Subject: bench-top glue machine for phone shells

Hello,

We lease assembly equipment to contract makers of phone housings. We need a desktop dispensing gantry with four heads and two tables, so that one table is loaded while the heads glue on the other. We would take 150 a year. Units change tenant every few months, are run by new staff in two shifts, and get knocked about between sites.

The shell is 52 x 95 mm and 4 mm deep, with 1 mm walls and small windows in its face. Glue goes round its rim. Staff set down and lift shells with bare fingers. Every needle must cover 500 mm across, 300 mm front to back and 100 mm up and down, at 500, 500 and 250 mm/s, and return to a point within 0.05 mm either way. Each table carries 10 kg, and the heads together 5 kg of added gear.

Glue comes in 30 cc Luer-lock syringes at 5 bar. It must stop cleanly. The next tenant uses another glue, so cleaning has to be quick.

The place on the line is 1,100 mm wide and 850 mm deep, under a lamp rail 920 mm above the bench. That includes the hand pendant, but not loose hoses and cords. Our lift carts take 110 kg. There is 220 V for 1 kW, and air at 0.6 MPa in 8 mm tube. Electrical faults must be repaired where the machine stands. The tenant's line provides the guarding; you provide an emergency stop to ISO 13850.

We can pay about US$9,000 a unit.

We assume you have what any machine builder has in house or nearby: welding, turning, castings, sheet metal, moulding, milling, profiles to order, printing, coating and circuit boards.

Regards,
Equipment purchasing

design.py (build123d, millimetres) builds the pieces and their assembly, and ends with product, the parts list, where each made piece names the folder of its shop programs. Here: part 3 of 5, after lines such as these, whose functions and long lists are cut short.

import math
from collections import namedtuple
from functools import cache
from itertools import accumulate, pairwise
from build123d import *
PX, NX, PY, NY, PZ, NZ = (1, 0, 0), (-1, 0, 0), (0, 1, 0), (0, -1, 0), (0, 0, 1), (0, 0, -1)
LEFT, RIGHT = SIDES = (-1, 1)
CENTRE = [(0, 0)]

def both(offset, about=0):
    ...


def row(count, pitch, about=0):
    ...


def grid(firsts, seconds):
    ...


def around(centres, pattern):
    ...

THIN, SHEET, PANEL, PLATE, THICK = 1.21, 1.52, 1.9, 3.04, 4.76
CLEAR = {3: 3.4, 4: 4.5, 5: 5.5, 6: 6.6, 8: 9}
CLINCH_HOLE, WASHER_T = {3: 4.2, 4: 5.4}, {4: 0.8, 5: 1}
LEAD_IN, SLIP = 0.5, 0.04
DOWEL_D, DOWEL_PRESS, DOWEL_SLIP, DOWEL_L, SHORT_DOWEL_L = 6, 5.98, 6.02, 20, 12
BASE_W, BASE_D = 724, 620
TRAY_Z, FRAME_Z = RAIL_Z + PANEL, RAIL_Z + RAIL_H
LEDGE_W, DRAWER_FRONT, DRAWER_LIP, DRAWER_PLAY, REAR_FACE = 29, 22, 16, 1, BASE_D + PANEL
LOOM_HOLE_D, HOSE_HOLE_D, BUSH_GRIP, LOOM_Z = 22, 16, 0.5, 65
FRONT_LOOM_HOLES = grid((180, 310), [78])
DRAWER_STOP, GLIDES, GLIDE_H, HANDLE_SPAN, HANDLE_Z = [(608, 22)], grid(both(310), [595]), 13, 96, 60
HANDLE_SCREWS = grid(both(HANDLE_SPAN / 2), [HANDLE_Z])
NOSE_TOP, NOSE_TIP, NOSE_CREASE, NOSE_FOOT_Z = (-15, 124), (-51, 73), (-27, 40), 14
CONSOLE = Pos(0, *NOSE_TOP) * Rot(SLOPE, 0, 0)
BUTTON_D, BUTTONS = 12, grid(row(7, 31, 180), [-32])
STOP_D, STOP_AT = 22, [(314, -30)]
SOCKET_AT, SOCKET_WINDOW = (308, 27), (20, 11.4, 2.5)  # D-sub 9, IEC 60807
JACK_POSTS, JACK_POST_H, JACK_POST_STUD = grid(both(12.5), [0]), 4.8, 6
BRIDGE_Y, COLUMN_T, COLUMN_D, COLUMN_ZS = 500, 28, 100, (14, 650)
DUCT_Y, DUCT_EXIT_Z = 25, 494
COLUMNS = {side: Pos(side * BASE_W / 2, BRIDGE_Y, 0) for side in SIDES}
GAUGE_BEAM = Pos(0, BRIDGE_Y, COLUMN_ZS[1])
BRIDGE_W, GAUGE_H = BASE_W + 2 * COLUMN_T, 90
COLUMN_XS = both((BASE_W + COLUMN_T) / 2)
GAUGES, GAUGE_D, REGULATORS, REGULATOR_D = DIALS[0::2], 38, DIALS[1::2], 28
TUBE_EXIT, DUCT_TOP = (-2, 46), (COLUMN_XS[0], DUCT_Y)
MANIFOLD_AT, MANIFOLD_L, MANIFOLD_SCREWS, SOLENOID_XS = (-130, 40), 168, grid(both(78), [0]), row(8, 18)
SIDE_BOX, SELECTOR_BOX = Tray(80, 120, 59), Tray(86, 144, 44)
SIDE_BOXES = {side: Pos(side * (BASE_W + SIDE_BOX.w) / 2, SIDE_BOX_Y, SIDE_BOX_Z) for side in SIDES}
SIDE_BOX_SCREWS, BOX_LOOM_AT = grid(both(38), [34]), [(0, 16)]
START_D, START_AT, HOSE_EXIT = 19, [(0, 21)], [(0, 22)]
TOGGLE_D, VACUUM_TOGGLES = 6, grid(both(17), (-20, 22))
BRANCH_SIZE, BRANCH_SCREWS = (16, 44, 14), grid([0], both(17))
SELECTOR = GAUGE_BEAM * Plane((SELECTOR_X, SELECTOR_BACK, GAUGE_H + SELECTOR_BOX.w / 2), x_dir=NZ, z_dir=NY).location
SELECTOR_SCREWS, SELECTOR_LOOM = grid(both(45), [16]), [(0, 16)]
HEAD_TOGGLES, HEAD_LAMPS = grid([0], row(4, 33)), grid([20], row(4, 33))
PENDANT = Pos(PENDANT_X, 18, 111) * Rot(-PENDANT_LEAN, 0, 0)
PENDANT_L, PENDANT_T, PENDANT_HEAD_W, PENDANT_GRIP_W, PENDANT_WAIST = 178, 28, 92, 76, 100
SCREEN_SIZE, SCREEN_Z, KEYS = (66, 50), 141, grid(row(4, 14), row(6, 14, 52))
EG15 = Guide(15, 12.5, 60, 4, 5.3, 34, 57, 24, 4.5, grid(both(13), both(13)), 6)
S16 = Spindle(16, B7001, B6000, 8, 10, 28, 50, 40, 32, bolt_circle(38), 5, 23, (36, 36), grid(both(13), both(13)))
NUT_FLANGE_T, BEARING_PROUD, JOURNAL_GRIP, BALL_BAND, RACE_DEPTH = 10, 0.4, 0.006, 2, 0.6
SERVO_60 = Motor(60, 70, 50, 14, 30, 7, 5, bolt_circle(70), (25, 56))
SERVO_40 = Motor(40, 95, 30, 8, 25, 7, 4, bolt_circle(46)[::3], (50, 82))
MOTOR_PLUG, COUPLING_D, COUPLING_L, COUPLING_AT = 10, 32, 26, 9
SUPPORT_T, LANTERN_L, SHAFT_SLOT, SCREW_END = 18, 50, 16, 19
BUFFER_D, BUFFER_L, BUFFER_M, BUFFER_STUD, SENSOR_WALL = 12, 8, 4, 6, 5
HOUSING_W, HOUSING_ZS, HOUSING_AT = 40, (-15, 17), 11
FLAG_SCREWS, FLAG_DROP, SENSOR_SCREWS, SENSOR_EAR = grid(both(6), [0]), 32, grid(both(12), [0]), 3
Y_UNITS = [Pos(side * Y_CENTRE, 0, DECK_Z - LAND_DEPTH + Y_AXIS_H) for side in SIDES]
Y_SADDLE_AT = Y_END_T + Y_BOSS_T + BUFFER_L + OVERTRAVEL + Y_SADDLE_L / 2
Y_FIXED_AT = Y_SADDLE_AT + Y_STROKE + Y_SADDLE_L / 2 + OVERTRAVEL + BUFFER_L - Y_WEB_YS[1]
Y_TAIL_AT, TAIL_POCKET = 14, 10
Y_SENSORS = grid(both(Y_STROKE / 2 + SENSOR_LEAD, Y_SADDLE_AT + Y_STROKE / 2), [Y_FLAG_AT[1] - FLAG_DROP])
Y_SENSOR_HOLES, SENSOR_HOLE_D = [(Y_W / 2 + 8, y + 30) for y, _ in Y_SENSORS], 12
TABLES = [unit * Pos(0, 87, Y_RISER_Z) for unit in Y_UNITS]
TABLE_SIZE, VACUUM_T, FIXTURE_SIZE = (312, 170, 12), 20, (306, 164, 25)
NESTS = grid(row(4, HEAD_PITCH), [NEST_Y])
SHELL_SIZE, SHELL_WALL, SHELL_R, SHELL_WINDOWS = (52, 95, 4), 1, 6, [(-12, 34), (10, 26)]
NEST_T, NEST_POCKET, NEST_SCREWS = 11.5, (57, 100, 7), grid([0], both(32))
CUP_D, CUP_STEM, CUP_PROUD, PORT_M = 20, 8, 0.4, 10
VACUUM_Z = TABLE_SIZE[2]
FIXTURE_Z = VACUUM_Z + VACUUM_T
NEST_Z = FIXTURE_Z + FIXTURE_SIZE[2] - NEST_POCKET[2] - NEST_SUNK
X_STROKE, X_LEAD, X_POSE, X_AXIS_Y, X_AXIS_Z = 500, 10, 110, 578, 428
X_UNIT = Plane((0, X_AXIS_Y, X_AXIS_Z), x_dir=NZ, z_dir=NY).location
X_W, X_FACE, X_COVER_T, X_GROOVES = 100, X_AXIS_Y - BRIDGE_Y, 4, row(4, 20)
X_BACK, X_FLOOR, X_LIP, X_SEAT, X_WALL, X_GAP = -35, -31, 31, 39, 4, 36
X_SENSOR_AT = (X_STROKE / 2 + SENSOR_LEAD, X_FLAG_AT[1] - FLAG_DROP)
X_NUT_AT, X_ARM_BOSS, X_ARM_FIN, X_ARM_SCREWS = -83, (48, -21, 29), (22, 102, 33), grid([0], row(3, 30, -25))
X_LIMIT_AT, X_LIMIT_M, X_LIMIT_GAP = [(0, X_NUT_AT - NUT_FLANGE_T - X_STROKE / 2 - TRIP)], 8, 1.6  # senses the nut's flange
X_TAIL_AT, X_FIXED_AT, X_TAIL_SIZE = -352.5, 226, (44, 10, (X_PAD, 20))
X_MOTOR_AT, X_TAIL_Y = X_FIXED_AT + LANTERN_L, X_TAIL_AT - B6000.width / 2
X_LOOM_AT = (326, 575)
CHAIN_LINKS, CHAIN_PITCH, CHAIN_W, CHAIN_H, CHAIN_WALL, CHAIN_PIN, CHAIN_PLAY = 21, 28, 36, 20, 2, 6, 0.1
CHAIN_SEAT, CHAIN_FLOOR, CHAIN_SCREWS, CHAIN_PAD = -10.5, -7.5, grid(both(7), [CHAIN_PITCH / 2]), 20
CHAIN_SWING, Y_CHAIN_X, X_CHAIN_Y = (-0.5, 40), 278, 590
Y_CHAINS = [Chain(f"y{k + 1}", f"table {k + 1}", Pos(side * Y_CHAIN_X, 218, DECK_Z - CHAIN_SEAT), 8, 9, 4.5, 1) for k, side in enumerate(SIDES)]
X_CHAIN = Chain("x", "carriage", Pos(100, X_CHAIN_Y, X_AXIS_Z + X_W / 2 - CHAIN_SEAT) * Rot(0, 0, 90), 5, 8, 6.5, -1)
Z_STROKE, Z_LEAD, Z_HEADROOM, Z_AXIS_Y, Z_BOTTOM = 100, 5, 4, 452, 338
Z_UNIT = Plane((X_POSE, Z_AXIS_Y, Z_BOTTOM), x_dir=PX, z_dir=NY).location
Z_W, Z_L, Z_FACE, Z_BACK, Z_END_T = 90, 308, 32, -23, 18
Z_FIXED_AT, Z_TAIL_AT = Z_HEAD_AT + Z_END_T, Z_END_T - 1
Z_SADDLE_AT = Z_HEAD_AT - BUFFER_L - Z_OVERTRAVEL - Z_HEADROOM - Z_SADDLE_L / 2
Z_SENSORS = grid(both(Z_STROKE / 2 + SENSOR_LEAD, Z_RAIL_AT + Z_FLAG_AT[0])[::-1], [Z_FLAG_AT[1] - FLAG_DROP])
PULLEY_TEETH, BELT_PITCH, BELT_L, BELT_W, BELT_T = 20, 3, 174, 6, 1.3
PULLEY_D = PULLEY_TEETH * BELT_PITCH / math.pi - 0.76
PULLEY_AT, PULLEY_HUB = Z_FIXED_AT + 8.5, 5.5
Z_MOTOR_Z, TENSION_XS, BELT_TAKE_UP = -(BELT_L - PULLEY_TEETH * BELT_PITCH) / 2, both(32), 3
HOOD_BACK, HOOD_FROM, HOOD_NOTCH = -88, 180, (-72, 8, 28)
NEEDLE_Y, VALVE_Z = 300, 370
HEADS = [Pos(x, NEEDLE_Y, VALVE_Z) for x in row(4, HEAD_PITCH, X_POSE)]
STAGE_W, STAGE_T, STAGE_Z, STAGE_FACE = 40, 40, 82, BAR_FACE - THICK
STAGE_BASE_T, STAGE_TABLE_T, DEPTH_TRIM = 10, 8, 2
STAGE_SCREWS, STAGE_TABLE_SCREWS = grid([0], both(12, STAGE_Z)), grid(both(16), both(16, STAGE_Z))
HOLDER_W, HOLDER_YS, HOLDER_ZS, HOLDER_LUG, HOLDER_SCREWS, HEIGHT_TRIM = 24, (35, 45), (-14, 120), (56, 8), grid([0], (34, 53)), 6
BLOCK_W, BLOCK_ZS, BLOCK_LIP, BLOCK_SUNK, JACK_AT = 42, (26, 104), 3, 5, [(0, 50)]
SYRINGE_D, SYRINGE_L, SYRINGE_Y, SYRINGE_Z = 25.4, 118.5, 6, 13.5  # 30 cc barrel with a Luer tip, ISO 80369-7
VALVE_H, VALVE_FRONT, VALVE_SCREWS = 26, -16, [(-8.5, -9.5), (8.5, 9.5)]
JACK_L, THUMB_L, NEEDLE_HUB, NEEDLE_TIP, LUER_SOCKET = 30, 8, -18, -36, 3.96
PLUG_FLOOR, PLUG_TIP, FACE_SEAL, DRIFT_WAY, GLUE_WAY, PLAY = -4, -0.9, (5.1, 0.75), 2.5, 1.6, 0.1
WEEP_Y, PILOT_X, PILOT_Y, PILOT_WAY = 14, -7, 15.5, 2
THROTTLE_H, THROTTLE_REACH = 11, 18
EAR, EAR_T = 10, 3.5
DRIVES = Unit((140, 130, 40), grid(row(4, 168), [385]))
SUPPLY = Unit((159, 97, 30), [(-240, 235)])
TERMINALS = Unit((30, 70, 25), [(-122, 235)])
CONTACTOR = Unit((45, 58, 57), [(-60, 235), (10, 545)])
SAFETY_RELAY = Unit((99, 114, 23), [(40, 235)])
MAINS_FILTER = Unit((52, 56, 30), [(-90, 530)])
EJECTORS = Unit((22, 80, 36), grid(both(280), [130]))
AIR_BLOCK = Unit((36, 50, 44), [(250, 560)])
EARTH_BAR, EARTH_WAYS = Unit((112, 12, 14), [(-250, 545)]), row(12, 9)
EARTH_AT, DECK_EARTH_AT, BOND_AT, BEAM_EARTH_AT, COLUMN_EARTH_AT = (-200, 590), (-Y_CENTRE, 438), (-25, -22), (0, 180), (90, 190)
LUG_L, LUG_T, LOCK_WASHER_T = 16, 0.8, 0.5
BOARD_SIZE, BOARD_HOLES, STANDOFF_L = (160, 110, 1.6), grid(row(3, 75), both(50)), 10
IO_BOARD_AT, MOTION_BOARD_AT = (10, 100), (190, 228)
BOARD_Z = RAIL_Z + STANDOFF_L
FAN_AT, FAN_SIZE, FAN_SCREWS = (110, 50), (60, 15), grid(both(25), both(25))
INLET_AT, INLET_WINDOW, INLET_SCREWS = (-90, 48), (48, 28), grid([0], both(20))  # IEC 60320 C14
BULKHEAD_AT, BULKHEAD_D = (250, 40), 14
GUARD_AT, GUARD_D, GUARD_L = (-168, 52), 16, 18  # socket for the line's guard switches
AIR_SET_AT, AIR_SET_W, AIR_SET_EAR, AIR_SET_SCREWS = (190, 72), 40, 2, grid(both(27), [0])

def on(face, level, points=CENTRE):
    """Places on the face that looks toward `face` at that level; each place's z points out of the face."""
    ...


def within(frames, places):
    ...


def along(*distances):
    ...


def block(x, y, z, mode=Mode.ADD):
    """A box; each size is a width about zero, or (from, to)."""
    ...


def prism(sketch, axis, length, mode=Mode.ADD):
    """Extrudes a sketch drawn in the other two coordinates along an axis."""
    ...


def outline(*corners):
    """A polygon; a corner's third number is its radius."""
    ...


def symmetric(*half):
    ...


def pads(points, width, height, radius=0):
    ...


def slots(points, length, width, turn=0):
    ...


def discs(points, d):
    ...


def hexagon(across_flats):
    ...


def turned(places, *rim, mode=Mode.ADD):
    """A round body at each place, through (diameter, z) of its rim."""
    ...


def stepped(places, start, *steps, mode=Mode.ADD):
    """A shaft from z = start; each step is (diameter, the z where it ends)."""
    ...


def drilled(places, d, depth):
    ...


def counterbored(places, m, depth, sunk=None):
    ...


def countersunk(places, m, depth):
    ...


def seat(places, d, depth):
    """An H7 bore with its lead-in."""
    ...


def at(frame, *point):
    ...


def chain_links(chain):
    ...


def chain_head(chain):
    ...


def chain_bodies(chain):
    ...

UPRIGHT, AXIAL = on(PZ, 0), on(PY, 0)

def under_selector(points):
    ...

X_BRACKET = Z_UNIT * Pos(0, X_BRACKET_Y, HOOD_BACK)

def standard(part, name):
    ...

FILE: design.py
@cache
def dowel(length):
    with BuildPart() as pin:
        turned(UPRIGHT, (DOWEL_D - 1.2, 0), (DOWEL_D, 0.6), (DOWEL_D, length - 0.6), (DOWEL_D - 1.2, length))
    return standard(pin.part, f"ISO2338 {DOWEL_D}x{length}")


@cache
def clinch_nut(m):
    with BuildPart() as nut:
        stepped(UPRIGHT, -0.9, (CLINCH_HOLE[m], 0), ({3: 6.3, 4: 7.9}[m], m / 2))
        drilled(on(PZ, m / 2), m, m)
    return standard(nut.part, f"CLINCH M{m}")


def standoff():
    with BuildPart() as post:
        stepped(UPRIGHT, 0, (CLINCH_HOLE[3], STANDOFF_L))
        drilled(on(PZ, STANDOFF_L), 3, STANDOFF_L)
    return standard(post.part, f"STANDOFF M3x{STANDOFF_L}")


def o_ring(bore, cord):
    with BuildPart() as ring:
        Torus((bore + cord) / 2, cord / 2)
    return standard(ring.part, f"ORING {bore}x{cord}")


@cache
def sleeve(bore, outer, length):
    with BuildPart() as ring:
        stepped(UPRIGHT, 0, (outer, length))
        drilled(on(PZ, length), bore, length)
    return ring.part


def inner_ring(bearing):
    start, end = both((BALL_BAND + PLAY) / 2, bearing.width / 2)
    with BuildPart() as ring:
        stepped(UPRIGHT, 0, (bearing.shoulder, start), (bearing.shoulder - 2 * RACE_DEPTH, end), (bearing.shoulder, bearing.width))
        drilled(on(PZ, bearing.width), bearing.bore, bearing.width)
    return ring.part


def outer_ring(bearing):
    bore, (start, end) = bearing.shoulder + 0.6, both(BALL_BAND / 2, bearing.width / 2)
    with BuildPart() as ring:
        stepped(UPRIGHT, 0, (bearing.outer, bearing.width))
        stepped(UPRIGHT, 0, (bore, start), (bearing.shoulder - 2 * RACE_DEPTH + PLAY, end), (bore, bearing.width), mode=Mode.SUBTRACT)
    return ring.part


@cache
def panel_nut(m, across_flats, height):
    with BuildPart() as nut:
        prism(hexagon(across_flats), PZ, (0, height))
        drilled(on(PZ, height), m, height)
    return nut.part


# ================================================================ Bought units of the axes
def rail_section(guide, play=0.0):
    half, top = guide.rail_w / 2 + play, guide.rail_h
    return symmetric((half, 0), (half, top - 4 + play), (half - 1.2, top - 2.8), (half, top - 1.6 - play), (half, top + play))


def guide_rail(guide, length, holes):
    with BuildPart() as rail:
        prism(rail_section(guide), PY, length)
        counterbored(on(PZ, guide.rail_h, grid([0], row(holes, guide.pitch))), guide.m, guide.rail_h, guide.sunk)
    return rail.part


def guide_block(guide):
    with BuildPart() as runner:
        block(guide.block_w, 0.7 * guide.block_l, (guide.gap, guide.height))
        block(guide.block_w - 1, guide.block_l, (guide.gap, guide.height - 1))  # end caps with wipers
        prism(rail_section(guide, 0.03), PY, guide.block_l, Mode.SUBTRACT)
        if guide is EG15:
            stepped(on(PY, guide.block_l / 2, [(0, 18.5)]), 0, (6, 2), (4, 5))  # grease nipple
        drilled(on(PZ, guide.height, guide.holes), guide.m, guide.thread)
    return runner.part


def nipples_outward(level, blocks):
    return [Pos(x, y, level) * Rot(0, 0, 180 * (y < 0)) for x, y in blocks]


def ball_screw(spindle, tail_at, end_at, past_tail=1):
    """From the outer face of its fixed bearings; the ball track is left plain"""
    tail_at, end_at = tail_at - BEARING_PROUD, end_at - BEARING_PROUD
    with BuildPart() as screw:
        stepped(AXIAL, tail_at - spindle.tail.width - past_tail, (spindle.tail.bore + JOURNAL_GRIP, tail_at), (min(spindle.d, spindle.tail.shoulder) - 0.5, tail_at + 2),
                (spindle.d, -2 * spindle.fixed.width), (spindle.fixed.bore, spindle.lock), (spindle.end, end_at))
    return screw.part


def ball_nut(spindle, sunk=False):
    with BuildPart() as nut:
        stepped(AXIAL, -spindle.nut_l, (spindle.nut - SLIP, 0), (spindle.flange, NUT_FLANGE_T))
        block(spindle.flange + 2, 4 * spindle.nut_l, spindle.flats, Mode.INTERSECT)
        drilled(on(PY, NUT_FLANGE_T), spindle.d + 0.1, NUT_FLANGE_T + spindle.nut_l)
        drilled(on(PY, NUT_FLANGE_T, spindle.nut_holes), CLEAR[spindle.m], NUT_FLANGE_T)
        if sunk:
            counterbored(on(PY, NUT_FLANGE_T, spindle.nut_holes), spindle.m, NUT_FLANGE_T)
    return nut.part


def locknut(spindle):
    with BuildPart() as nut:
        stepped(UPRIGHT, 0, (spindle.fixed.shoulder - 0.5, spindle.lock))
        prism(hexagon(round(spindle.fixed.shoulder + 0.4)), PZ, (PLATE + 0.5, spindle.lock))
        drilled(on(PZ, spindle.lock), spindle.fixed.bore, spindle.lock)
    return nut.part


def coupling(bore):
    d, length = COUPLING_D, COUPLING_L
    with BuildPart() as hubs:
        stepped(UPRIGHT, 0, (d, 0.4 * length), (d - 3, 0.6 * length), (d, length))
        drilled(on(PZ, length), bore, length)
        drilled(on(PZ, length), SERVO_60.shaft, 0.59 * length)
    return hubs.part


def motor_case(motor):
    half, corner = motor.square / 2, 0.19 * motor.square
    with BuildPart() as case:
        prism(pads(CENTRE, motor.square, motor.square, 3), PY, (0, motor.length))
        prism(pads(grid(both(half), both(half)), 2 * corner, 2 * corner, 4), PY, (motor.flange, motor.length), Mode.SUBTRACT)
        stepped(AXIAL, 0, (motor.pilot - SLIP, -3))
        prism(pads(grid([0], motor.plugs), MOTOR_PLUG, 16, 1), PZ, (-half - MOTOR_PLUG, -half))
        drilled(on(NY, -3), motor.shaft + 0.1, motor.length / 2 + 3.1)
        drilled(on(NY, 0, motor.holes), CLEAR[motor.m], motor.flange)
    return case.part


def motor_shaft(motor):
    with BuildPart() as shaft:
        stepped(AXIAL, -motor.shaft_l, (motor.shaft, motor.length / 2))
    return shaft.part


def pulley(bore, flange):
    track = PULLEY_HUB + 1
    with BuildPart() as wheel:
        stepped(UPRIGHT, 0, (18, PULLEY_HUB), (flange, track), (PULLEY_D, track + BELT_W + 0.6), (flange, track + BELT_W + 1.6))
        drilled(on(NZ, 0), bore, track + BELT_W + 1.6)
    return wheel.part


def toothed_belt():
    with BuildPart() as belt:
        for d, mode in ((PULLEY_D + 2 * BELT_T, Mode.ADD), (PULLEY_D, Mode.SUBTRACT)):
            prism(slots([(0, Z_MOTOR_Z / 2)], d - Z_MOTOR_Z, d, 90), PY, (0, BELT_W), mode)
    return belt.part


@cache
def buffer():
    with BuildPart() as stop:
        stepped(UPRIGHT, -BUFFER_STUD, (BUFFER_M, 0), (BUFFER_D, BUFFER_L))
    return stop.part


@cache
def home_sensor():
    with BuildPart() as sensor:
        prism(pads(CENTRE, 32, 12, 2), PZ, (0, SENSOR_EAR))
        block(16, 12, (0, 10))
        drilled(on(PZ, SENSOR_EAR, SENSOR_SCREWS), CLEAR[3], SENSOR_EAR)
    return sensor.part


@cache
def chain_link(end=False):
    """Inner plates with pins at y = 0, outer plates with eyes a pitch further on; an end link has a floor to screw down."""
    outer, middle, radius = CHAIN_W / 2, CHAIN_PITCH / 2, CHAIN_H / 2
    inner, web = outer - CHAIN_WALL - CHAIN_PLAY, both(middle - radius - 2 * CHAIN_PLAY, middle)
    with BuildPart() as link:
        for side in SIDES:
            for face, pin, root in ((inner, 0, web[1]), (outer, CHAIN_PITCH, web[0])):
                plate = (side * face, side * (face - CHAIN_WALL))
                prism(discs([(pin, 0)], CHAIN_H), PX, plate)
                block(plate, (pin, root), CHAIN_H)
            block((side * outer, side * inner), web, CHAIN_H)
            prism(discs(CENTRE, CHAIN_PIN), PX, (side * inner, side * (outer - 0.5)))
        drilled(on(PX, outer, [(CHAIN_PITCH, 0)]), CHAIN_PIN + CHAIN_PLAY, CHAIN_W)
        for bar in [(CHAIN_SEAT, CHAIN_FLOOR)] if end else [(side * radius, side * (radius - CHAIN_WALL)) for side in SIDES]:
            block(2 * inner, (radius / 2, web[1]), bar)
        if end:
            countersunk(on(PZ, CHAIN_FLOOR, CHAIN_SCREWS), 3, CHAIN_FLOOR - CHAIN_SEAT)
    return link.part


# ================================================================ Bought units of heads and tables
def micrometer_head(x, y):
    stepped(on(PZ, STAGE_Z + STAGE_W / 2, [(x, y)]), 0, (8, 9), (13, 27), (7, 31))


def stage_base():
    face, edge = STAGE_FACE - STAGE_BASE_T, -STAGE_W / 2
    with BuildPart() as base:
        block(STAGE_W, (face, STAGE_FACE), both(STAGE_W / 2, STAGE_Z))
        block((edge - 18, edge), (face, STAGE_FACE), (STAGE_Z - 12, STAGE_Z + 20))
        block((edge - 18, edge - 2), (face - 8, face), (STAGE_Z - 12, STAGE_Z + 20))
        micrometer_head(edge - 10, face + 1)
        drilled(on(PY, STAGE_FACE, STAGE_SCREWS), 4, 8)
    return base.part


def stage_middle():
    """The base's micrometer moves it up and down; its own moves the table, and so the needle, 2 mm fore or aft."""
    table = STAGE_FACE - STAGE_T + STAGE_TABLE_T
    with BuildPart() as middle:
        block(STAGE_W, (table + DEPTH_TRIM, STAGE_FACE - STAGE_BASE_T), both(STAGE_W / 2, STAGE_Z))
        block(26, (table, table + DEPTH_TRIM), both(13, STAGE_Z))
        micrometer_head(0, table + 8)
    return middle.part


def stage_table():
    front = STAGE_FACE - STAGE_T
    with BuildPart() as table:
        block(STAGE_W, (front, front + STAGE_TABLE_T), both(STAGE_W / 2, STAGE_Z))
        drilled(on(NY, front, STAGE_TABLE_SCREWS), 3, 7)
    return table.part


def stage_lock():
    with BuildPart() as lock:
        prism(pads([(-STAGE_W / 2 - 5, STAGE_Z + 2)], 6, 24, 1), PY, (STAGE_FACE - STAGE_BASE_T - 11, STAGE_FACE - STAGE_BASE_T - 8))
    return lock.part


def syringe():
    with BuildPart() as barrel:
        turned(UPRIGHT, (4, 0), (4, 11), (9, 12), (SYRINGE_D, 21), (SYRINGE_D, SYRINGE_L))
        prism(slots(CENTRE, 40, SYRINGE_D + 1), PZ, (SYRINGE_L - 3, SYRINGE_L))
        turned(UPRIGHT, (2, 0), (2, 12), (SYRINGE_D - 3, 22), (SYRINGE_D - 3, SYRINGE_L), mode=Mode.SUBTRACT)
    return barrel.part


def syringe_adapter():
    with BuildPart() as adapter:
        prism(slots(CENTRE, 47, 20), PZ, (-8, 3))
        block(40.4, 22, (-8, 0), Mode.SUBTRACT)
        turned(UPRIGHT, (SYRINGE_D - 3, -10), (SYRINGE_D - 3, 3), (9, 7), (8, 20))
        drilled(on(PZ, 20), 2.5, 30)
    return adapter.part


@cache
def fitting(m, across_flats, height, *nose, bore=2.5):
    """A nipple with a male thread, a hexagon, and a nose of (diameter, z) steps."""
    with BuildPart() as nipple:
        stepped(UPRIGHT, -0.7 * m, (m, height), *nose)
        prism(hexagon(across_flats), PZ, (0, height))
        drilled(on(NZ, -0.7 * m), bore, 40)
    return nipple.part


def throttle_elbow():
    with BuildPart() as elbow:
        stepped(UPRIGHT, -3.5, (5, 4), (10, 16), (6, 22))
        prism(hexagon(8), PZ, (0, 4))
        stepped(on(PX, 0, [(0, THROTTLE_H)]), 0, (8, THROTTLE_REACH))
        drilled(on(NZ, -3.5), 2.5, THROTTLE_H + 5.5)
        drilled(on(PX, THROTTLE_REACH, [(0, THROTTLE_H)]), 2, THROTTLE_REACH)
    return elbow.part


def luer_inlet():
    nipple = fitting(5, 8, 4, (7, 8), bore=GLUE_WAY)
    with BuildPart() as inlet:
        add(nipple)
        drilled(on(PZ, 8), LUER_SOCKET, 8 + VALVE_H / 2 - SYRINGE_Z)
    return inlet.part


def needle():
    with BuildPart() as tip:
        turned(UPRIGHT, (7.5, 0), (6.5, -8), (3.5, -11), (0.9, -11), (0.9, -18))
        stepped(UPRIGHT, 0, (LUER_SOCKET, -7), (0.6, -18), mode=Mode.SUBTRACT)
    return tip.part


def thumb_screw(length, head_d, head_h):
    with BuildPart() as screw:
        turned(UPRIGHT, (3, -length), (4, 0.5 - length), (4, 0), (head_d, 0), (head_d, head_h - 1), (head_d - 2, head_h))
    return screw.part


def suction_cup():
    top = NEST_Z + NEST_T + CUP_PROUD - FIXTURE_Z
    with BuildPart() as cup:
        turned(UPRIGHT, (5, -3.5), (5, 0), (CUP_STEM, 0), (CUP_STEM, top - 6), (CUP_D, top - 0.5), (CUP_D, top))
        turned(UPRIGHT, (2.5, -3.5), (2.5, top - 6), (CUP_D - 3, top), mode=Mode.SUBTRACT)
    return cup.part


def phone_shell():
    width, length, height = SHELL_SIZE
    with BuildPart() as shell:
        prism(pads(CENTRE, width, length, SHELL_R), PZ, (SHELL_WALL - height, SHELL_WALL))
        prism(pads(CENTRE, width - 2 * SHELL_WALL, length - 2 * SHELL_WALL, SHELL_R - SHELL_WALL), PZ, (-height, 0), Mode.SUBTRACT)
        prism(pads([(0, -14)], 40, 54, 2), PZ, (SHELL_WALL / 2, SHELL_WALL), Mode.SUBTRACT)
        prism(pads(SHELL_WINDOWS, 11, 11, 2), PZ, (0, SHELL_WALL), Mode.SUBTRACT)
    return shell.part

# ================================================================ Bought controls, with the panel's face at z = 0
def round_part(*rim):
    with BuildPart() as part:
        turned(UPRIGHT, *rim)
    return part.part


def push_button(d, depth):
    return round_part((d - 3, -depth), (d - 3, -12), (d, -12), (d, 0), (d + 3, 0), (d + 2, 1.5), (d - 2, 1.5), (d - 2, 3), (d - 4, 3.6))


def stop_button():
    return round_part((STOP_D - 2, -22), (STOP_D - 2, -12), (STOP_D, -12), (STOP_D, 0), (28, 0), (28, 4), (20, 4), (20, 10), (32, 12), (32, 19), (27, 23), (14, 25))


def toggle(width, length, depth):
    with BuildPart() as switch:
        block(width, length, (-SHEET - depth, -SHEET))
        turned(UPRIGHT, (TOGGLE_D, -SHEET), (TOGGLE_D, 7), (2.6, 7), (3.8, 17), (2, 18))
    return switch.part


def gauge_case():
    return round_part((10, -36), (10, -22), (GAUGE_D, -22), (GAUGE_D, 0), (44, 0), (44, 5), (41, 7), (36, 7), (36, 4), (37, 4), (37, 3), (1.5, 3), (1.5, 5))


def gauge_dial():
    with BuildPart() as dial:
        stepped(UPRIGHT, 3, (37, 4))
        with BuildSketch(Plane.XY.offset(4)):
            with PolarLocations(15, 11, start_angle=-45, angular_range=297):
                Rectangle(4, 0.6)
        extrude(amount=-0.3, mode=Mode.SUBTRACT)
        drilled(on(PZ, 4), 3, 1)
    return dial.part


def gauge_pointer():
    with BuildPart() as pointer:
        prism(outline((-5, -3), (-3, -5), (10.3, 9.7), (9.7, 10.3)), PZ, (4.4, 5))
        stepped(UPRIGHT, 4, (5, 5.5))
        drilled(on(NZ, 4), 1.5, 1)
    return pointer.part


def regulator():
    with BuildPart() as body:
        prism(pads(CENTRE, 40, 40, 5), PZ, (-47, -PANEL))
        turned(UPRIGHT, (REGULATOR_D, -PANEL), (REGULATOR_D, 5), (23, 5), (23, 7), (27, 7), (26, 20), (23, 22))
    return body.part


def solenoid_manifold():
    with BuildPart() as manifold:
        block(MANIFOLD_L, (-20, 0), 50)
        prism(pads(grid(SOLENOID_XS, [4]), 15, 42, 1), PY, (-33, -20))
        drilled(on(PY, 0, MANIFOLD_SCREWS), 4, 9)
    return manifold.part


def vacuum_branch():
    with BuildPart() as branch:
        block(*BRANCH_SIZE[:2], (0, BRANCH_SIZE[2]))
        drilled(on(NZ, 0, BRANCH_SCREWS), 3, 6)
    return branch.part


def filter_regulator():
    half, middle = AIR_SET_W / 2, on(PZ, 0, [(0, AIR_SET_EAR + AIR_SET_W / 2)])
    with BuildPart() as unit:
        block(AIR_SET_W + 26, (0, AIR_SET_EAR), 20)
        prism(pads([(0, AIR_SET_EAR + half)], AIR_SET_W, AIR_SET_W, 4), PZ, 30)
        turned(middle, (8, -60), (8, -52), (24, -52), (30, -46), (30, 22), (26, 22), (25, 45))  # drain, bowl and knob
        stepped(on(PY, AIR_SET_EAR + AIR_SET_W), 0, (27, 8))  # gauge
        drilled(on(PY, AIR_SET_EAR, AIR_SET_SCREWS), CLEAR[4], AIR_SET_EAR)
    return unit.part


def bow_handle():
    outer, inner = both(-5, HANDLE_SPAN / 2)
    with BuildPart() as handle:
        prism(symmetric((outer, 0), (outer, 38, 14)), PZ, both(5, HANDLE_Z))
        prism(symmetric((inner, 0), (inner, 28, 4)), PZ, both(5, HANDLE_Z), Mode.SUBTRACT)
        drilled(on(NY, 0, HANDLE_SCREWS), 4, 10)
    return handle.part


def glide():
    with BuildPart() as foot:
        turned(UPRIGHT, (14, -GLIDE_H), (20, 3 - GLIDE_H), (20, 0))
        drilled(UPRIGHT, 4, 9)
    return foot.part


def pendant_case():
    grip, head = PENDANT_GRIP_W / 2, PENDANT_HEAD_W / 2
    with BuildPart() as case:
        prism(symmetric((grip, 0, 10), (grip, PENDANT_WAIST - 8, 20), (head, PENDANT_WAIST + 8, 20), (head, PENDANT_L, 12)), PY, (-PENDANT_T, 0))
        fillet(case.edges().filter_by(Plane.XZ), 4)
        prism(pads([(0, SCREEN_Z)], *SCREEN_SIZE, 2), PY, (-PENDANT_T, 2 - PENDANT_T), Mode.SUBTRACT)
        prism(pads(KEYS, 11, 10, 1.5), PY, (-PENDANT_T, 1 - PENDANT_T), Mode.SUBTRACT)
    return case.part


def pendant_inlay(width, height, radius, thickness):
    with BuildPart() as inlay:
        prism(pads(CENTRE, width, height, radius), PZ, (0, thickness))
    return inlay.part


def d_sub_plug():
    with BuildPart() as hood:
        prism(symmetric((16, 0), (16, 18, 4), (6, 36, 2)), PY, 15)
        stepped(UPRIGHT, 36, (9, 44))
        prism(pads(CENTRE, 17, 8.4, 2), PZ, (0, 3), Mode.SUBTRACT)
        drilled(on(NZ, 0, JACK_POSTS), 6, 3)
    return hood.part


def jack_post():
    """Holds the socket, and takes a jack screw of the plug."""
    with BuildPart() as post:
        stepped(UPRIGHT, -JACK_POST_STUD, (3, 0))
        prism(hexagon(4.75), PZ, (0, JACK_POST_H))
        drilled(on(PZ, JACK_POST_H), 2.8, 4)  # 4-40 UNC
    return post.part


def d_sub_socket():
    with BuildPart() as socket:
        prism(pads(CENTRE, 31, 13, 1), PZ, (0, 1))
        prism(pads(CENTRE, 19.2, 10.6, 2.5), PZ, (-11, 0))
        prism(pads(CENTRE, 17, 8.4, 2), PZ, (1, 6))
        drilled(on(PZ, 1, JACK_POSTS), 3.2, 1)
    return socket.part


# ================================================================ Bought electrics
def floor_case(unit):
    width, length, height = unit.size
    block(width, length, (0, height))
    block(width + 2 * EAR, 2 * EAR, (0, EAR_T))
    drilled(on(PZ, EAR_T, grid(both((width + EAR) / 2), [0])), CLEAR[4], EAR_T)


def floor_unit(unit, recesses=None):
    with BuildPart() as case:
        floor_case(unit)
        if recesses:
            prism(recesses, PZ, (unit.size[2] - 3, unit.size[2]), Mode.SUBTRACT)
    return case.part


DRIVE_PLUGS, DRIVE_PLUG = {"mains": -50, "motor": -20, "encoder": 15, "control": 48}, (22, 20, 12)


def servo_drive():
    width, length, height = DRIVES.size
    with BuildPart() as drive:
        floor_case(DRIVES)
        prism(pads(grid(DRIVE_PLUGS.values(), [height / 2]), *DRIVE_PLUG[:2]), PY, (length / 2, length / 2 + DRIVE_PLUG[2]))
        prism(pads(grid([0], row(6, 8, -38)), width, 5), PZ, (height - 14, height), Mode.SUBTRACT)
    return drive.part


def fan():
    size, depth = FAN_SIZE
    with BuildPart() as frame:
        prism(pads(CENTRE, size, size, 4), PZ, (0, depth))
        drilled(on(PZ, depth), size - 3, depth)
        stepped(UPRIGHT, 0, (26, depth))
        with PolarLocations(size / 3, 7):
            block(size / 3 - 1, 1.5, (2, depth - 2))
        drilled(on(PZ, depth, FAN_SCREWS), 4, depth)
    return frame.part


def mains_inlet():
    with BuildPart() as inlet:
        prism(pads(CENTRE, INLET_WINDOW[0] + 4, 48, 4), PZ, (0, 3))
        prism(pads(CENTRE, INLET_WINDOW[0] - 0.6, INLET_WINDOW[1] - 0.6, 2), PZ, (-30, 0))
        prism(pads([(10, 0)], 20, 24, 3), PZ, (-14, 3), Mode.SUBTRACT)
        prism(pads([(-16, 0)], 10, 19, 1), PZ, (3, 7))
        drilled(on(PZ, 3, INLET_SCREWS), CLEAR[3], 3)
    return inlet.part


def cable_bush(d):
    with BuildPart() as bush:
        stepped(UPRIGHT, -6, (d + BUSH_GRIP, 0), (d + 3, 1.2))
        seat(on(PZ, 1.2), d - 2, 8)
    return bush.part


def earth_lug():
    with BuildPart() as lug:
        stepped(UPRIGHT, 0, (8, LUG_T))
        block((0, LUG_L), 4, (0, LUG_T))
        prism(pads([(0, 2.5)], 5, 5, 2), PX, (LUG_L / 2, LUG_L))
        drilled(on(PZ, LUG_T), 4.3, LUG_T)
    return lug.part


def guard_socket():
    with BuildPart() as socket:
        stepped(UPRIGHT, -GUARD_L, (GUARD_D, 0), (20, 6))
        drilled(on(PZ, 6), 12, 8)
        stepped(UPRIGHT, -2, (8.4, 5))
    return socket.part


def air_bulkhead():
    with BuildPart() as union:
        stepped(UPRIGHT, -17, (BULKHEAD_D, 12))
        prism(hexagon(17), PZ, (0, 5))
        drilled(on(PZ, 12), 6, 29)
    return union.part


# ================================================================ Cables and tubes
BLACK, GREY, CLEAR_TUBE = "black rubber", "#b9b8b0 plastic", "#d3d8d8 plastic"
BROWN, BLUE, EARTH = "brown plastic", "blue plastic", "green-yellow plastic"
EARTH_D = 3.6  # 2.5 mm2
EASY_BEND = 30


def cable(d, finish, *way):
    """A cable round the corners of its way. A name switches to that body; a corner's fourth number is its radius."""
    body, corners = "frame", []
    for item in way:
        if isinstance(item, str):
            body = item
        else:
            item = tuple(item)
            corners.append((body, Vector(item[:3]), item[3] if len(item) > 3 else 3.2 * d))
    legs = [b[1] - a[1] for a, b in zip(corners, corners[1:])]
    reach = [0, *(c[2] * math.tan(math.radians(a.get_angle(b)) / 2) for c, a, b in zip(corners[1:], legs, legs[1:])), 0]
    room = [min(1, leg.length / max(a + b, 1e-6)) for leg, a, b in zip(legs, reach, reach[1:])]
    reach = [0, *(r * min(a, b) for r, a, b in zip(reach[1:], room, room[1:])), 0]
    through = []
    for start, end, leg, after, before in zip(corners, corners[1:], legs, reach, reach[1:]):
        heading = leg.normalized()
        through.append([start[0], start[1] + heading * after, heading])
        if leg.length - after - before > 0.5:
            through.append([end[0], end[1] - heading * before, heading])
    return {"d": d, "finish": finish, "through": through}


def slack(*points, radius=200):
    return [(*point, radius) for point in points]


def top_of(unit, dx=0, dy=0, copy=0):
    x, y = unit.places[copy]
    return x + dx, y + dy, TRAY_Z + unit.size[2]


def raised(point, z):
    return (*tuple(point)[:2], z)


def down_to(point, z):
    return raised(point, z), point


def overhead(d, finish, start, end, z, *between):
    return cable(d, finish, start, raised(start, z), *(raised(p, z) for p in between), *down_to(end, z))


def chained(d, finish, before, chain, lane, after):
    """A cable that lies in every link of a chain, that far from its middle."""
    links = chain_links(chain)
    inside = [[body, at(link, lane, CHAIN_PITCH / 2, 0), at(link, *PY) - link.position] for body, link in zip(chain_bodies(chain), links)]
    lead = cable(d, finish, *before, at(links[0], lane, -1.5 * CHAIN_PITCH, 0), at(links[0], lane, 0, 0))
    lead["through"] += inside[chain.still - 1:] + cable(d, finish, chain.moves, at(links[-1], lane, CHAIN_PITCH, 0), *after)["through"]
    return lead


AXES = ("y1", "y2", "x", "z")
IO_PLUGS = {"supply": (-58, 44), "safety": (-27, 44), "release": (-11, 44), "link": (22, 44), "brake": (50, 44), "fan": (60, 44),
            "valves": (-55, -44), "selector": (-25, -44), "start 1": (20, -44), "start 2": (38, -44), "pressure": (58, -44),
            "ejector 1": (-70, 24), "ejector 2": (-70, -24), **{f"{end} {axis}": (70, y) for (axis, end), y in zip(grid(AXES, ("home", "limit")), row(8, 11.2))}}
MOTION_PLUGS = {"link": (-50, -44), "buttons": (22, -44), "pendant": (56, -44), **{axis: (x, 44) for axis, x in zip(AXES, row(4, 36))}}
LOW_RUN, HIGH_RUN, PLUG_Z = 70, 110, BOARD_Z + BOARD_SIZE[2]
EARTH_POINTS = [*on(PZ, TRAY_Z, [EARTH_AT]), *on(NZ, FRAME_Z, [DECK_EARTH_AT]), *within([X_BRACKET], on(PY, PANEL, [BOND_AT])),
                *within([X_UNIT], on(NZ, X_BACK, [BEAM_EARTH_AT])), COLUMNS[RIGHT] * on(NX, 0, [COLUMN_EARTH_AT])[0] * Rot(0, 0, 90)]


def to_lug(k):
    return [at(EARTH_POINTS[k], LUG_L + out, 0, 2.5) for out in (15, 0)]


def from_earth_bar(way, z=LOW_RUN):
    terminal = top_of(EARTH_BAR, EARTH_WAYS[way])
    return terminal, raised(terminal, z)


def earth_loop(lane):
    """A bond from the earth bar to the frame has slack for the drawer's whole travel, so that service never pulls or undoes it."""
    out, back, end = -212 + 4.5 * lane, -128 - 4.5 * lane, 165 + 35 * lane
    return [*from_earth_bar(5 + lane, LOW_RUN + 8), *(raised(point, LOW_RUN + 8) for point in ((out, end), (back, end)))]


def service_loop(side, lane):
    """Slack from the front of the base, so that the drawer comes right out with the boards plugged in."""
    out, back, end = side * (330 - 6.5 * lane), side * (286 - 6.5 * lane), 480 - 6.5 * lane
    return [raised(point, LOW_RUN + 8) for point in ((out, 120), (out, end), (back, end), (back, 200))]


def io_plug(name):
    return (*around([IO_BOARD_AT], [IO_PLUGS[name]])[0], PLUG_Z)


def motion_plug(name):
    return (*around([MOTION_BOARD_AT], [MOTION_PLUGS[name]])[0], PLUG_Z)


def drive_top(axis, plug):
    x, y = DRIVES.places[AXES.index(axis)]
    return x + DRIVE_PLUGS[plug], y + (DRIVES.size[1] + DRIVE_PLUG[2]) / 2, TRAY_Z + (DRIVES.size[2] + DRIVE_PLUG[1]) / 2


def from_drive(axis, plug):
    """A loop over the drive lets the drawer out far enough to unplug the lead."""
    x, y, z = Vector(drive_top(axis, plug)) + (0, DRIVE_PLUG[2] / 2, -DRIVE_PLUG[1] / 2)
    return [(x, y, z), (x, y + 28, z), (x, y + 28, LOW_RUN + 2), (x, 325, LOW_RUN + 2), (x, 325, HIGH_RUN), (x, 420, HIGH_RUN)]


def supply_wiring():
    inlet, (filter_x, filter_y) = Vector(INLET_AT[0], REAR_FACE - 30, 40), MAINS_FILTER.places[0]
    contactor, second = (Vector(x, y + CONTACTOR.size[1] / 2, 64) for x, y in CONTACTOR.places)
    switched = second - (0, CONTACTOR.size[1], 0)
    fan_lead, socket = (FAN_AT[0], BASE_D - FAN_SIZE[1], FAN_AT[1] + 10), (SOCKET_AT[0], NOSE_CREASE[0] + 8, SOCKET_AT[1] + 5.3)
    (button_x, hole_z), (stop_x, _) = FRONT_LOOM_HOLES
    guard, relay = Vector(GUARD_AT[0], REAR_FACE - GUARD_L, GUARD_AT[1]), top_of(SAFETY_RELAY, -36, 46)
    return [
        *(cable(3, finish, inlet + (dx, 0, 0), (filter_x + dx, filter_y + MAINS_FILTER.size[1] / 2, inlet.Z)) for dx, finish in ((0, BROWN), (12, BLUE))),
        cable(EARTH_D, EARTH, *from_earth_bar(0), *down_to(top_of(SUPPLY, 68, 38), LOW_RUN)),
        *(cable(EARTH_D, EARTH, *from_earth_bar(1 + k, LOW_RUN + 8), *down_to(top_of(DRIVES, -62, 55, k), LOW_RUN + 8)) for k in range(4)),
        cable(EARTH_D, EARTH, *earth_loop(0), (-128, 340, LOW_RUN + 8), raised(to_lug(1)[0] + (14, 0, 0), HIGH_RUN), *to_lug(1)),
        cable(EARTH_D, EARTH, *from_earth_bar(9, 46), (-150, 565, 36), to_lug(0)[0] + (14, 0, 0), *to_lug(0)),
        cable(EARTH_D, EARTH, *from_earth_bar(10, 60), *down_to(top_of(MAINS_FILTER, -16, 18), 60)),
        cable(EARTH_D, EARTH, *from_earth_bar(11, 44), inlet - (14, 22, 0), inlet - (14, 0, 0)),
        overhead(6, BLACK, top_of(MAINS_FILTER, 0, -18), top_of(TERMINALS, 0, 20), LOW_RUN),
        overhead(6, BLACK, top_of(TERMINALS, -6, 0), top_of(SUPPLY, 68, 20), LOW_RUN),
        cable(6, BLACK, *(contactor - (0, CONTACTOR.size[1] + out, 0) for out in (0, 30)), contactor - (56, 88, 0), *down_to(top_of(TERMINALS, 6, -20), contactor.Z)),
        cable(6, BLACK, contactor, contactor + (0, 40, 0), second + (-44, -70, 0), second + (-44, 26, 0), second + (0, 26, 0), second),
        *(cable(5, BLACK, switched + (dx, 0, 0), switched + (dx, -20, 0), *down_to(drive_top(axis, "mains"), LOW_RUN)) for axis, dx in zip(AXES, row(4, 9))),
        cable(4, GREY, *(second + (CONTACTOR.size[0] / 2 + out, -10, 0) for out in (0, 18)), *down_to(top_of(SAFETY_RELAY, -20, 40), second.Z)),
        overhead(3, GREY, top_of(AIR_BLOCK, -10, 14), top_of(SAFETY_RELAY, 20, 40), LOW_RUN + 5),
        overhead(3, GREY, Vector(drive_top("z", "control")) - (7, 0, 0), io_plug("release"), LOW_RUN + 9),
        *(overhead(5, GREY, motion_plug(axis), drive_top(axis, "control"), LOW_RUN + 5) for axis in AXES),
        overhead(4, "#c0281e plastic", top_of(SUPPLY, 68, -25), io_plug("supply"), LOW_RUN),
        overhead(4, GREY, top_of(SAFETY_RELAY, 0, -36), io_plug("safety"), LOW_RUN - 14),
        cable(4, GREY, contactor + (CONTACTOR.size[0] / 2, -10, 0), *down_to(top_of(SAFETY_RELAY, -36, 19), contactor.Z)),
        cable(4, GREY, guard, (guard.X, 306, guard.Z), (relay[0], 306, guard.Z), *down_to(relay, guard.Z)),
        overhead(4, GREY, io_plug("link"), motion_plug("link"), LOW_RUN - 14),
        cable(3, BLACK, fan_lead, Vector(fan_lead) - (0, 30, 0), (FAN_AT[0] + 20, 480, LOW_RUN), *down_to(io_plug("fan"), LOW_RUN)),
        overhead(3, GREY, top_of(AIR_BLOCK, 0, 14), io_plug("pressure"), LOW_RUN + 5),
        cable(4, GREY, at(CONSOLE, *STOP_AT[0], -22), at(CONSOLE, *STOP_AT[0], -31), (stop_x + 2, 40, hole_z + 3), *service_loop(RIGHT, 2),
              *down_to(top_of(SAFETY_RELAY, 36, -46), LOW_RUN)),
        cable(4, GREY, at(CONSOLE, *BUTTONS[-1], -14), at(CONSOLE, *BUTTONS[-1], -24), (stop_x - 5, -12, hole_z + 3), (stop_x - 5, 40, hole_z + 3), *service_loop(RIGHT, 4),
              *down_to(top_of(SAFETY_RELAY, 36, -36), LOW_RUN)),
        cable(4, GREY, socket, (stop_x - 2, socket[1], hole_z - 3), (stop_x - 2, 40, hole_z - 3), *service_loop(RIGHT, 3), *down_to(motion_plug("pendant"), LOW_RUN)),
        cable(6, GREY, (button_x, 0, hole_z), (button_x, 40, hole_z), *service_loop(RIGHT, 5), *down_to(motion_plug("buttons"), LOW_RUN)),
        *(cable(1.5, finish, (button_x, 0, hole_z), (button_x, -8, hole_z), at(CONSOLE, x + pole, y, -21), at(CONSOLE, x + pole, y, -14)) for x, y in BUTTONS[:-1] for pole, finish in POLES),
    ]


def y_wiring(k):
    unit, side, axis, chain = Y_UNITS[k], SIDES[k], AXES[k], Y_CHAINS[k]
    box, motor = SIDE_BOXES[side], unit * Pos(0, Y_FIXED_AT + LANTERN_L, 0)
    inboard, inside = (at(box, -side * x, 0, BOX_LOOM_AT[0][1]) for x in (76, 30))
    leads = [cable(d, finish, *from_drive(axis, plug), at(motor, -60, d - 22, -90), *(at(motor, 0, y, z) for z in (-90, -SERVO_60.square / 2 - MOTOR_PLUG)))
             for (plug, d, finish), y in zip(MOTOR_LEADS, SERVO_60.plugs)]
    leads += [
        *(cable(3, GREY, at(unit, hole[0], y + 8, z), at(unit, *hole, z), raised(at(unit, *hole, 0), LOW_RUN + 8), *loop, *down_to(io_plug(f"{end} {axis}"), LOW_RUN))
          for end, (y, z), hole, loop in zip(("home", "limit"), Y_SENSORS, Y_SENSOR_HOLES, (service_loop(side, 6), ()))),
        cable(4, GREY, at(box, 0, 26 - SIDE_BOX.l / 2, START_AT[0][1]), at(box, 0, -24, START_AT[0][1]), inside - (0, 3.5, 0), inboard - (0, 3.5, 0),
              *service_loop(side, 0), *down_to(io_plug(f"start {k + 1}"), LOW_RUN)),
        overhead(3, GREY, top_of(EJECTORS, 0, 0, k), io_plug(f"ejector {k + 1}"), LOW_RUN + 8),
        cable(6, CLEAR_TUBE, top_of(EJECTORS, 0, -15, k), raised(top_of(EJECTORS, 0, -15, k), LOW_RUN + 8), *service_loop(side, 1)[::-1], inboard + (0, 2, 0),
              inside + (0, 2, 0), at(box, -side * BRANCH_SIZE[0] / 2, 2, 10)),
    ]
    nests = sorted((at(TABLES[k], x, FIXTURE_SIZE[1] / 2 + 14, VACUUM_Z + VACUUM_T / 2 - 1) for x, _ in NESTS), key=lambda p: p.X)
    for (x, y), (dx, dz), lane, port, outlet in zip(VACUUM_TOGGLES, grid(both(2.1), both(2.1)), row(4, 6), nests, (-15, 5, -5, 15)):
        valve, exit_z = SIDE_BOX.h - VACUUM_TOGGLE[2], HOSE_EXIT[0][1] + dz
        run_y = port.Y + 14 + abs(port.X - side * Y_CHAIN_X) / 18
        leads.append(cable(4, CLEAR_TUBE, at(box, 0, outlet, THIN + BRANCH_SIZE[2]), at(box, x + side * 4, y, valve - 8), at(box, x + side * 4, y, valve)))
        out_of_box = (at(box, x - side * 4, y, valve), at(box, x - side * 4, y, exit_z), at(box, dx, 50, exit_z), at(box, dx, 80 - dz, exit_z),
                      *slack(at(box, 2 * dx, 80 - dz, 88), at(box, -side * 56, 76 + lane, 110), radius=EASY_BEND))
        leads.append(chained(4, CLEAR_TUBE, out_of_box, chain, lane, ((side * Y_CHAIN_X + lane, run_y, chain_head(chain).position.Z), (port.X, run_y, port.Z + 3), port)))
    return leads


def bridge_wiring():
    duct, (loom_x, loom_y) = Vector(COLUMN_XS[1], BRIDGE_Y + DUCT_Y, LOOM_Z), X_LOOM_AT

    def up_to_carriage(name, d, finish, before, end, *more):
        lane, dy, dz = Z_LEAD_LANES[name]
        rise, behind = DUCT_EXIT_Z - LOOM_Z - dz, (end.X, X_CHAIN_Y + lane)
        in_column = duct + (-70, dy, dz), duct + (-dz, dy, dz), duct + (-dz, dy, rise), duct + (-Z_LOOM_TURN, dy, rise)
        drop = [] if name == "earth" else [raised(behind, end.Z)]
        return chained(d, finish, (*before, *in_column), X_CHAIN, lane, (raised(behind, chain_head(X_CHAIN).position.Z), *drop, end, *more))

    def down_the_loom(dx, dy, start=330):
        return *slack((loom_x + dx, loom_y + dy, start), radius=EASY_BEND), (loom_x + dx, loom_y + dy, LOW_RUN + 8)

    leads = []
    for (plug, d, finish), x_plug, z_plug, lane in zip(MOTOR_LEADS, SERVO_60.plugs, SERVO_40.plugs, (-3.1, 2.6)):
        motor = at(X_UNIT, 0, X_MOTOR_AT + x_plug, -SERVO_60.square / 2 - MOTOR_PLUG)
        leads.append(cable(d, finish, *from_drive("x", plug), (loom_x + lane, 505 - lane, 80), (loom_x + lane, loom_y, 80),
                           *slack((loom_x + lane, loom_y, 300), raised(motor + (0, 24, 0), 372), motor + (0, 24, 0)), motor))
        motor = at(Z_MOTOR, 0, z_plug, -(SERVO_40.square + MOTOR_PLUG) / 2) + (0, MOTOR_PLUG / 2, 0)
        leads.append(up_to_carriage(plug, d, finish, from_drive("z", plug), motor))
    brake = at(Z_MOTOR, 0, SERVO_40.plugs[0] + 5.5, -(SERVO_40.square + MOTOR_PLUG) / 2) + (0, MOTOR_PLUG / 2, 0)
    for plug, end in zip(("brake", "home z", "limit z"), (brake, *(at(Z_UNIT, Z_W / 2 + 7, y, z - 6) for y, z in Z_SENSORS))):
        by_bed = end + (-5, 5, 40)  # the lower sensor's lead rises along the bed, behind the flag's way
        way = (raised(by_bed, Z_BOTTOM + HOOD_FROM), by_bed, end + (0, -6, 18), end + (0, -6, 8)) if plug == "limit z" else (end,)
        leads.append(up_to_carriage(plug, 2.6, GREY, (io_plug(plug), raised(io_plug(plug), LOW_RUN), (168, 330, LOW_RUN), (168, 500, LOW_RUN)), *map(Vector, way)))
    leads.append(up_to_carriage("earth", EARTH_D, EARTH, (*earth_loop(1), (220, 505, LOW_RUN + 8)), *to_lug(2)))
    beam_lug, column_lug = to_lug(3)[::-1], to_lug(4)[::-1]
    for lane, run in ((2, (*beam_lug, *slack(beam_lug[1] + (20, 4, -12), (300, 620, 385), radius=EASY_BEND), *down_the_loom(-2.2, 6))), (3, (*column_lug, *down_the_loom(2.2, 6, 142)))):
        leads.append(cable(EARTH_D, EARTH, *run, *earth_loop(lane)[::-1]))
    home, limit = at(X_UNIT, X_W / 2 + 7, X_SENSOR_AT[0] + 8, X_SENSOR_AT[1]), at(X_LIMIT, 0, 0, X_LIMIT_L)
    for end, dx, run in (("home", -2, (home, home + (24, 0, 0))), ("limit", 2, (limit, limit + (0, 12, 0), (-300, 616, 392), (290, 616, 392), (310, 616, 368)))):
        leads.append(cable(3, GREY, *run, *down_the_loom(dx, -6), (loom_x + dx, 280, LOW_RUN), *down_to(io_plug(f"{end} x"), LOW_RUN)))
    return leads


def air_and_head_wiring():
    duct, beam = Vector(COLUMN_XS[0], BRIDGE_Y + DUCT_Y, LOOM_Z), GAUGE_BEAM
    ends, block_x, block_y = both(MANIFOLD_L / 2, MANIFOLD_AT[0]), *AIR_BLOCK.places[0]
    (selector_x, selector_y), = under_selector(SELECTOR_LOOM)
    air_in, air_out = (Vector(x, REAR_FACE + AIR_SET_EAR + AIR_SET_W / 2, AIR_SET_AT[1]) for x in both(AIR_SET_W / 2, AIR_SET_AT[0]))

    def up_to_beam(dx, lane, z):
        return duct + (70, lane, dx), duct + (dx, lane, dx), at(beam, duct.X + dx, DUCT_Y + lane, z), at(beam, -335, 62, z)

    def from_board(plug):
        return io_plug(plug), raised(io_plug(plug), LOW_RUN), (-140, 180, LOW_RUN), (-168, 490, LOW_RUN)

    leads = [
        cable(8, CLEAR_TUBE, air_in, *slack(air_in - (45, 0, 0), *AIR_HOSE_WAY)),
        cable(8, CLEAR_TUBE, air_out, *slack(air_out + (105, 0, 0), air_out + (105, 66, -16), (block_x, 710, BULKHEAD_AT[1])), (block_x, REAR_FACE + 12, BULKHEAD_AT[1])),
        cable(8, CLEAR_TUBE, (block_x, BASE_D + PANEL - 17, BULKHEAD_AT[1]), (block_x, block_y + AIR_BLOCK.size[1] / 2, BULKHEAD_AT[1])),
        *(cable(6, CLEAR_TUBE, (block_x + 8 * side, block_y - AIR_BLOCK.size[1] / 2, 50), (block_x + 8 * side, 515, 50), (block_x + 8 * side, 470, LOW_RUN + 5),
                (side * 280, 340, LOW_RUN + 5), *down_to(top_of(EJECTORS, 0, 30, k), LOW_RUN + 5)) for k, side in enumerate(SIDES)),
        cable(6, CLEAR_TUBE, top_of(AIR_BLOCK, 0, -10), *(raised(p, LOW_RUN + 9) for p in (top_of(AIR_BLOCK, 0, -10), (220, 185), (-220, 185), (-220, 480))),
              *up_to_beam(2.5, 0, 42), at(beam, ends[0] - 30, 86, 42), at(beam, ends[0], 86, 42)),
        cable(4.5, GREY, *from_board("valves"), *up_to_beam(-2.5, 2.5, 60), at(beam, ends[0] - 30, 86, 60), at(beam, ends[0], 86, 60)),
        cable(4, GREY, at(beam, ends[1], 86, 60), at(beam, selector_x - 40, 86, 60), at(beam, selector_x + 4.5, selector_y, 66), at(SELECTOR, 28, 4.5, SELECTOR_LOOM[0][1])),
        cable(4.5, GREY, *from_board("selector"), *up_to_beam(-2.5, -2.5, 72), at(beam, selector_x - 50, 60, 72), at(beam, selector_x, selector_y, 72), at(SELECTOR, 28, *SELECTOR_LOOM[0])),
        *(cable(1.5, finish, at(SELECTOR, 28, *SELECTOR_LOOM[0]), at(SELECTOR, x, y + pole, SELECTOR_LOOM[0][1]), at(SELECTOR, x, y + pole, SELECTOR_BOX.h - HEAD_TOGGLE[2]))
          for x, y in HEAD_TOGGLES + HEAD_LAMPS for pole, finish in POLES),
        *(cable(1.5, finish, at(SELECTOR, 28, 4.5, SELECTOR_LOOM[0][1]), *(at(SELECTOR, x - 4, y + pole, z) for z in (SELECTOR_LOOM[0][1] - 3, SELECTOR_BOX.h - HEAD_TOGGLE[2])))
          for x, y in HEAD_TOGGLES for pole, finish in POLES),
    ]
    for k, (head, (gauge_x, dial_z), (knob_x, _)) in enumerate(zip(HEADS, GAUGES, REGULATORS)):
        def arc(turn):
            c, s = BUNDLE_R * math.cos(math.radians(turn)), BUNDLE_R * math.sin(math.radians(turn))
            points = [Vector(x + c, y + s * math.cos(math.radians(lean)), z + s * math.sin(math.radians(lean))) for x, y, z, lean in TUBE_ARC]
            return *(at(beam, TUBE_EXIT[0] + c, TUBE_EXIT[1] + s, z) for z in (66, GAUGE_H + 2)), *slack(*points[:2]), "head", *slack(*points[2:])
        feed_z, outlet_y, (feed_x, solenoid_x) = 21 + 4.5 * k, 58 + 4.5 * max(k - 1, 0), (MANIFOLD_AT[0] + x for x in SOLENOID_XS[k::4])
        adapter, control = at(head, 0, SYRINGE_Y, SYRINGE_Z + SYRINGE_L + 20), at(head, -HOLDER_W / 2 - THROTTLE_H, PILOT_Y + THROTTLE_REACH, 0)
        drop = at(head, -BLOCK_W / 2 - 3, HOLDER_YS[1] + 5, BLOCK_ZS[1] + 10)
        leads += [
            cable(4, CLEAR_TUBE, at(beam, feed_x, 77, 19), at(beam, feed_x, 56, 19), at(beam, knob_x + 44, 56, feed_z), at(beam, knob_x + 44, 30, feed_z), at(beam, knob_x + 20, 30, feed_z)),
            cable(4, CLEAR_TUBE, at(beam, knob_x - 20, 30, dial_z), at(beam, gauge_x + 5, 30, dial_z)),
            cable(4, CLEAR_TUBE, at(beam, knob_x, 47, 52), at(beam, knob_x, outlet_y, 52), *arc(90 * k), *slack(*(adapter + point for point in SYRINGE_LOOPS[k]), adapter + (0, 0, 46)), adapter),
            cable(4, CLEAR_TUBE, at(beam, solenoid_x, 64, 61), at(beam, solenoid_x, 36 + 4.5 * k, 63), *arc(90 * k + 45), *slack(*(drop + point for point in PILOT_LOOPS[k])),
                  raised(drop, VALVE_Z), control),
        ]
    return leads


MOTOR_LEADS, POLES = (("motor", 6, GREY), ("encoder", 5, GREY)), ((-2.2, BROWN), (2.2, BLUE))
VACUUM_TOGGLE, HEAD_TOGGLE = (16, 16, 20), (13, 8, 12)
BUNDLE_R, TUBE_ARC = 7, ((*at(GAUGE_BEAM, *TUBE_EXIT, GAUGE_H + 48), 45), (6, 440, 778, 115), (24, 262, 660, 160), (32, 250, 596, 170))  # x, y, z and the bundle's lean
SYRINGE_LOOPS = (((-40, -90, 58), (-60, -50, 92)), ((-22, -40, 20), (-8, 30, 40)), (), ())
PILOT_LOOPS = (((-6, -122, 90), (-26, -86, 118), (0, 0, 70)), *2 * [((0, 0, 66),)], ((114, 18, 52), (156, 18, 14), (124, 18, -20), (70, 12, 10), (46, 6, 58), (0, 0, 58)))
Z_LEAD_LANES = {"brake": (-12, -6, 4), "motor": (-7, -3.5, -2), "encoder": (-0.8, 3, -3),  # across the chain, and the place in the column's bushes
                "home z": (3.6, -2, 5.5), "limit z": (6.8, 1.5, 5.5), "earth": (10.6, 5.8, 3)}
Z_LOOM_TURN = 30  # from the duct's middle; here the loom turns back, short of the carriage's travel
X_LIMIT, X_LIMIT_L = X_UNIT * on(NZ, -S16.flats / 2 - X_LIMIT_GAP, X_LIMIT_AT)[0], 26
AIR_HOSE_WAY = ((125, 730, 60), (250, 730, 60), (290, 675, 228), (385, 675, 278), (480, 680, 195), (620, 700, 30), (700, 790, 4))
CORD_WAY = ((SOCKET_AT[0], -98, 22), (216, -170, 9), (150, -236, 9), (125, -290, 3), (220, -280, 3), (345, -195, 3), (560, -40, 3), (680, 85, 3), (795, 115, 3),
            (750, -5, 3), (635, -85, 8))
PENDANT_PLUG = PENDANT * on(NZ, 0, [(0, -16)])[0]
NOSE_PLUG = on(NY, NOSE_CREASE[0] - 3, [SOCKET_AT])[0]
FERRITE = Plane(Vector(CORD_WAY[1]) + (Vector(CORD_WAY[2]) - Vector(CORD_WAY[1])) * 0.2, z_dir=Vector(CORD_WAY[2]) - Vector(CORD_WAY[1])).location
PENDANT_FERRITE, FERRITE_L = Plane((560, -48, 25), z_dir=(-10, 5, 3)).location, 32
Z_MOTOR = Z_UNIT * Plane((0, Z_FIXED_AT, Z_MOTOR_Z), x_dir=NZ, z_dir=NX).location


def pendant_cord():
    through_ferrite = [at(PENDANT_FERRITE, 0, 0, z) for z in (-20, 0, FERRITE_L, FERRITE_L + 12)]
    return cable(5, GREY, at(NOSE_PLUG, 0, 0, 44), *slack(*CORD_WAY, *through_ferrite, at(PENDANT_PLUG, 0, 0, 66)), at(PENDANT_PLUG, 0, 0, 44))


# ================================================================ Assembly
COUNTS, STANDARD = {}, {}


def copies(name, piece, frames, places=(Location(),)):
    """The piece at each place within each frame; the copies are counted for the product's lists."""
    placed = [place * piece for place in within(frames, places)]
    COUNTS[name] = len(placed)
    if piece.label:
        STANDARD[name] = {"bought": piece.label}
    return placed


def each(names, share=0, of=1):
    """The copies of these pieces, or one of their equal shares."""
    return [f"{name}-{k + 1}" for name in names.split(", ") for k in range(share * COUNTS[name] // of, (share + 1) * COUNTS[name] // of)]


def on_floor(unit):
    return on(PZ, TRAY_Z, unit.places)


def pair_of(bearing):
    """A matched pair, face to face: it has its preload when cap and locknut clamp the rings."""
    return on(PY, -2 * bearing.width) + on(PY, -bearing.width)


if __name__ == "__main__":
    ORIGIN, POSTS, BOXES = [Location()], list(COLUMNS.values()), list(SIDE_BOXES.values())
    LID_TOP, SELECTOR_FACE = SIDE_BOX.h + SHEET, SELECTOR_BOX.h + SHEET
    Y_SADDLES, Y_FIXED = (within(Y_UNITS, along(y)) for y in (Y_SADDLE_AT, Y_FIXED_AT))
    X_SADDLE, X_FIXED = (within([X_UNIT], along(y)) for y in (X_POSE, X_FIXED_AT))
    Z_SADDLE, Z_FIXED = (within([Z_UNIT], along(y)) for y in (Z_SADDLE_AT, Z_FIXED_AT))
    S12_FIXED, S16_FIXED = (within(faces, along(BEARING_PROUD)) for faces in (Y_FIXED + Z_FIXED, X_FIXED))
    S12_NUTS = within(Y_SADDLES + Z_SADDLE, along(HOUSING_AT))
    S12_TAILS = within(Y_UNITS, on(NY, Y_TAIL_AT)) + within([Z_UNIT], on(NY, Z_TAIL_AT))
    X_NUT = within(X_SADDLE, [Pos(0, X_NUT_AT, 0) * Rot(0, 0, 180)])
    MOTORS = within(Y_FIXED + X_FIXED, along(LANTERN_L))
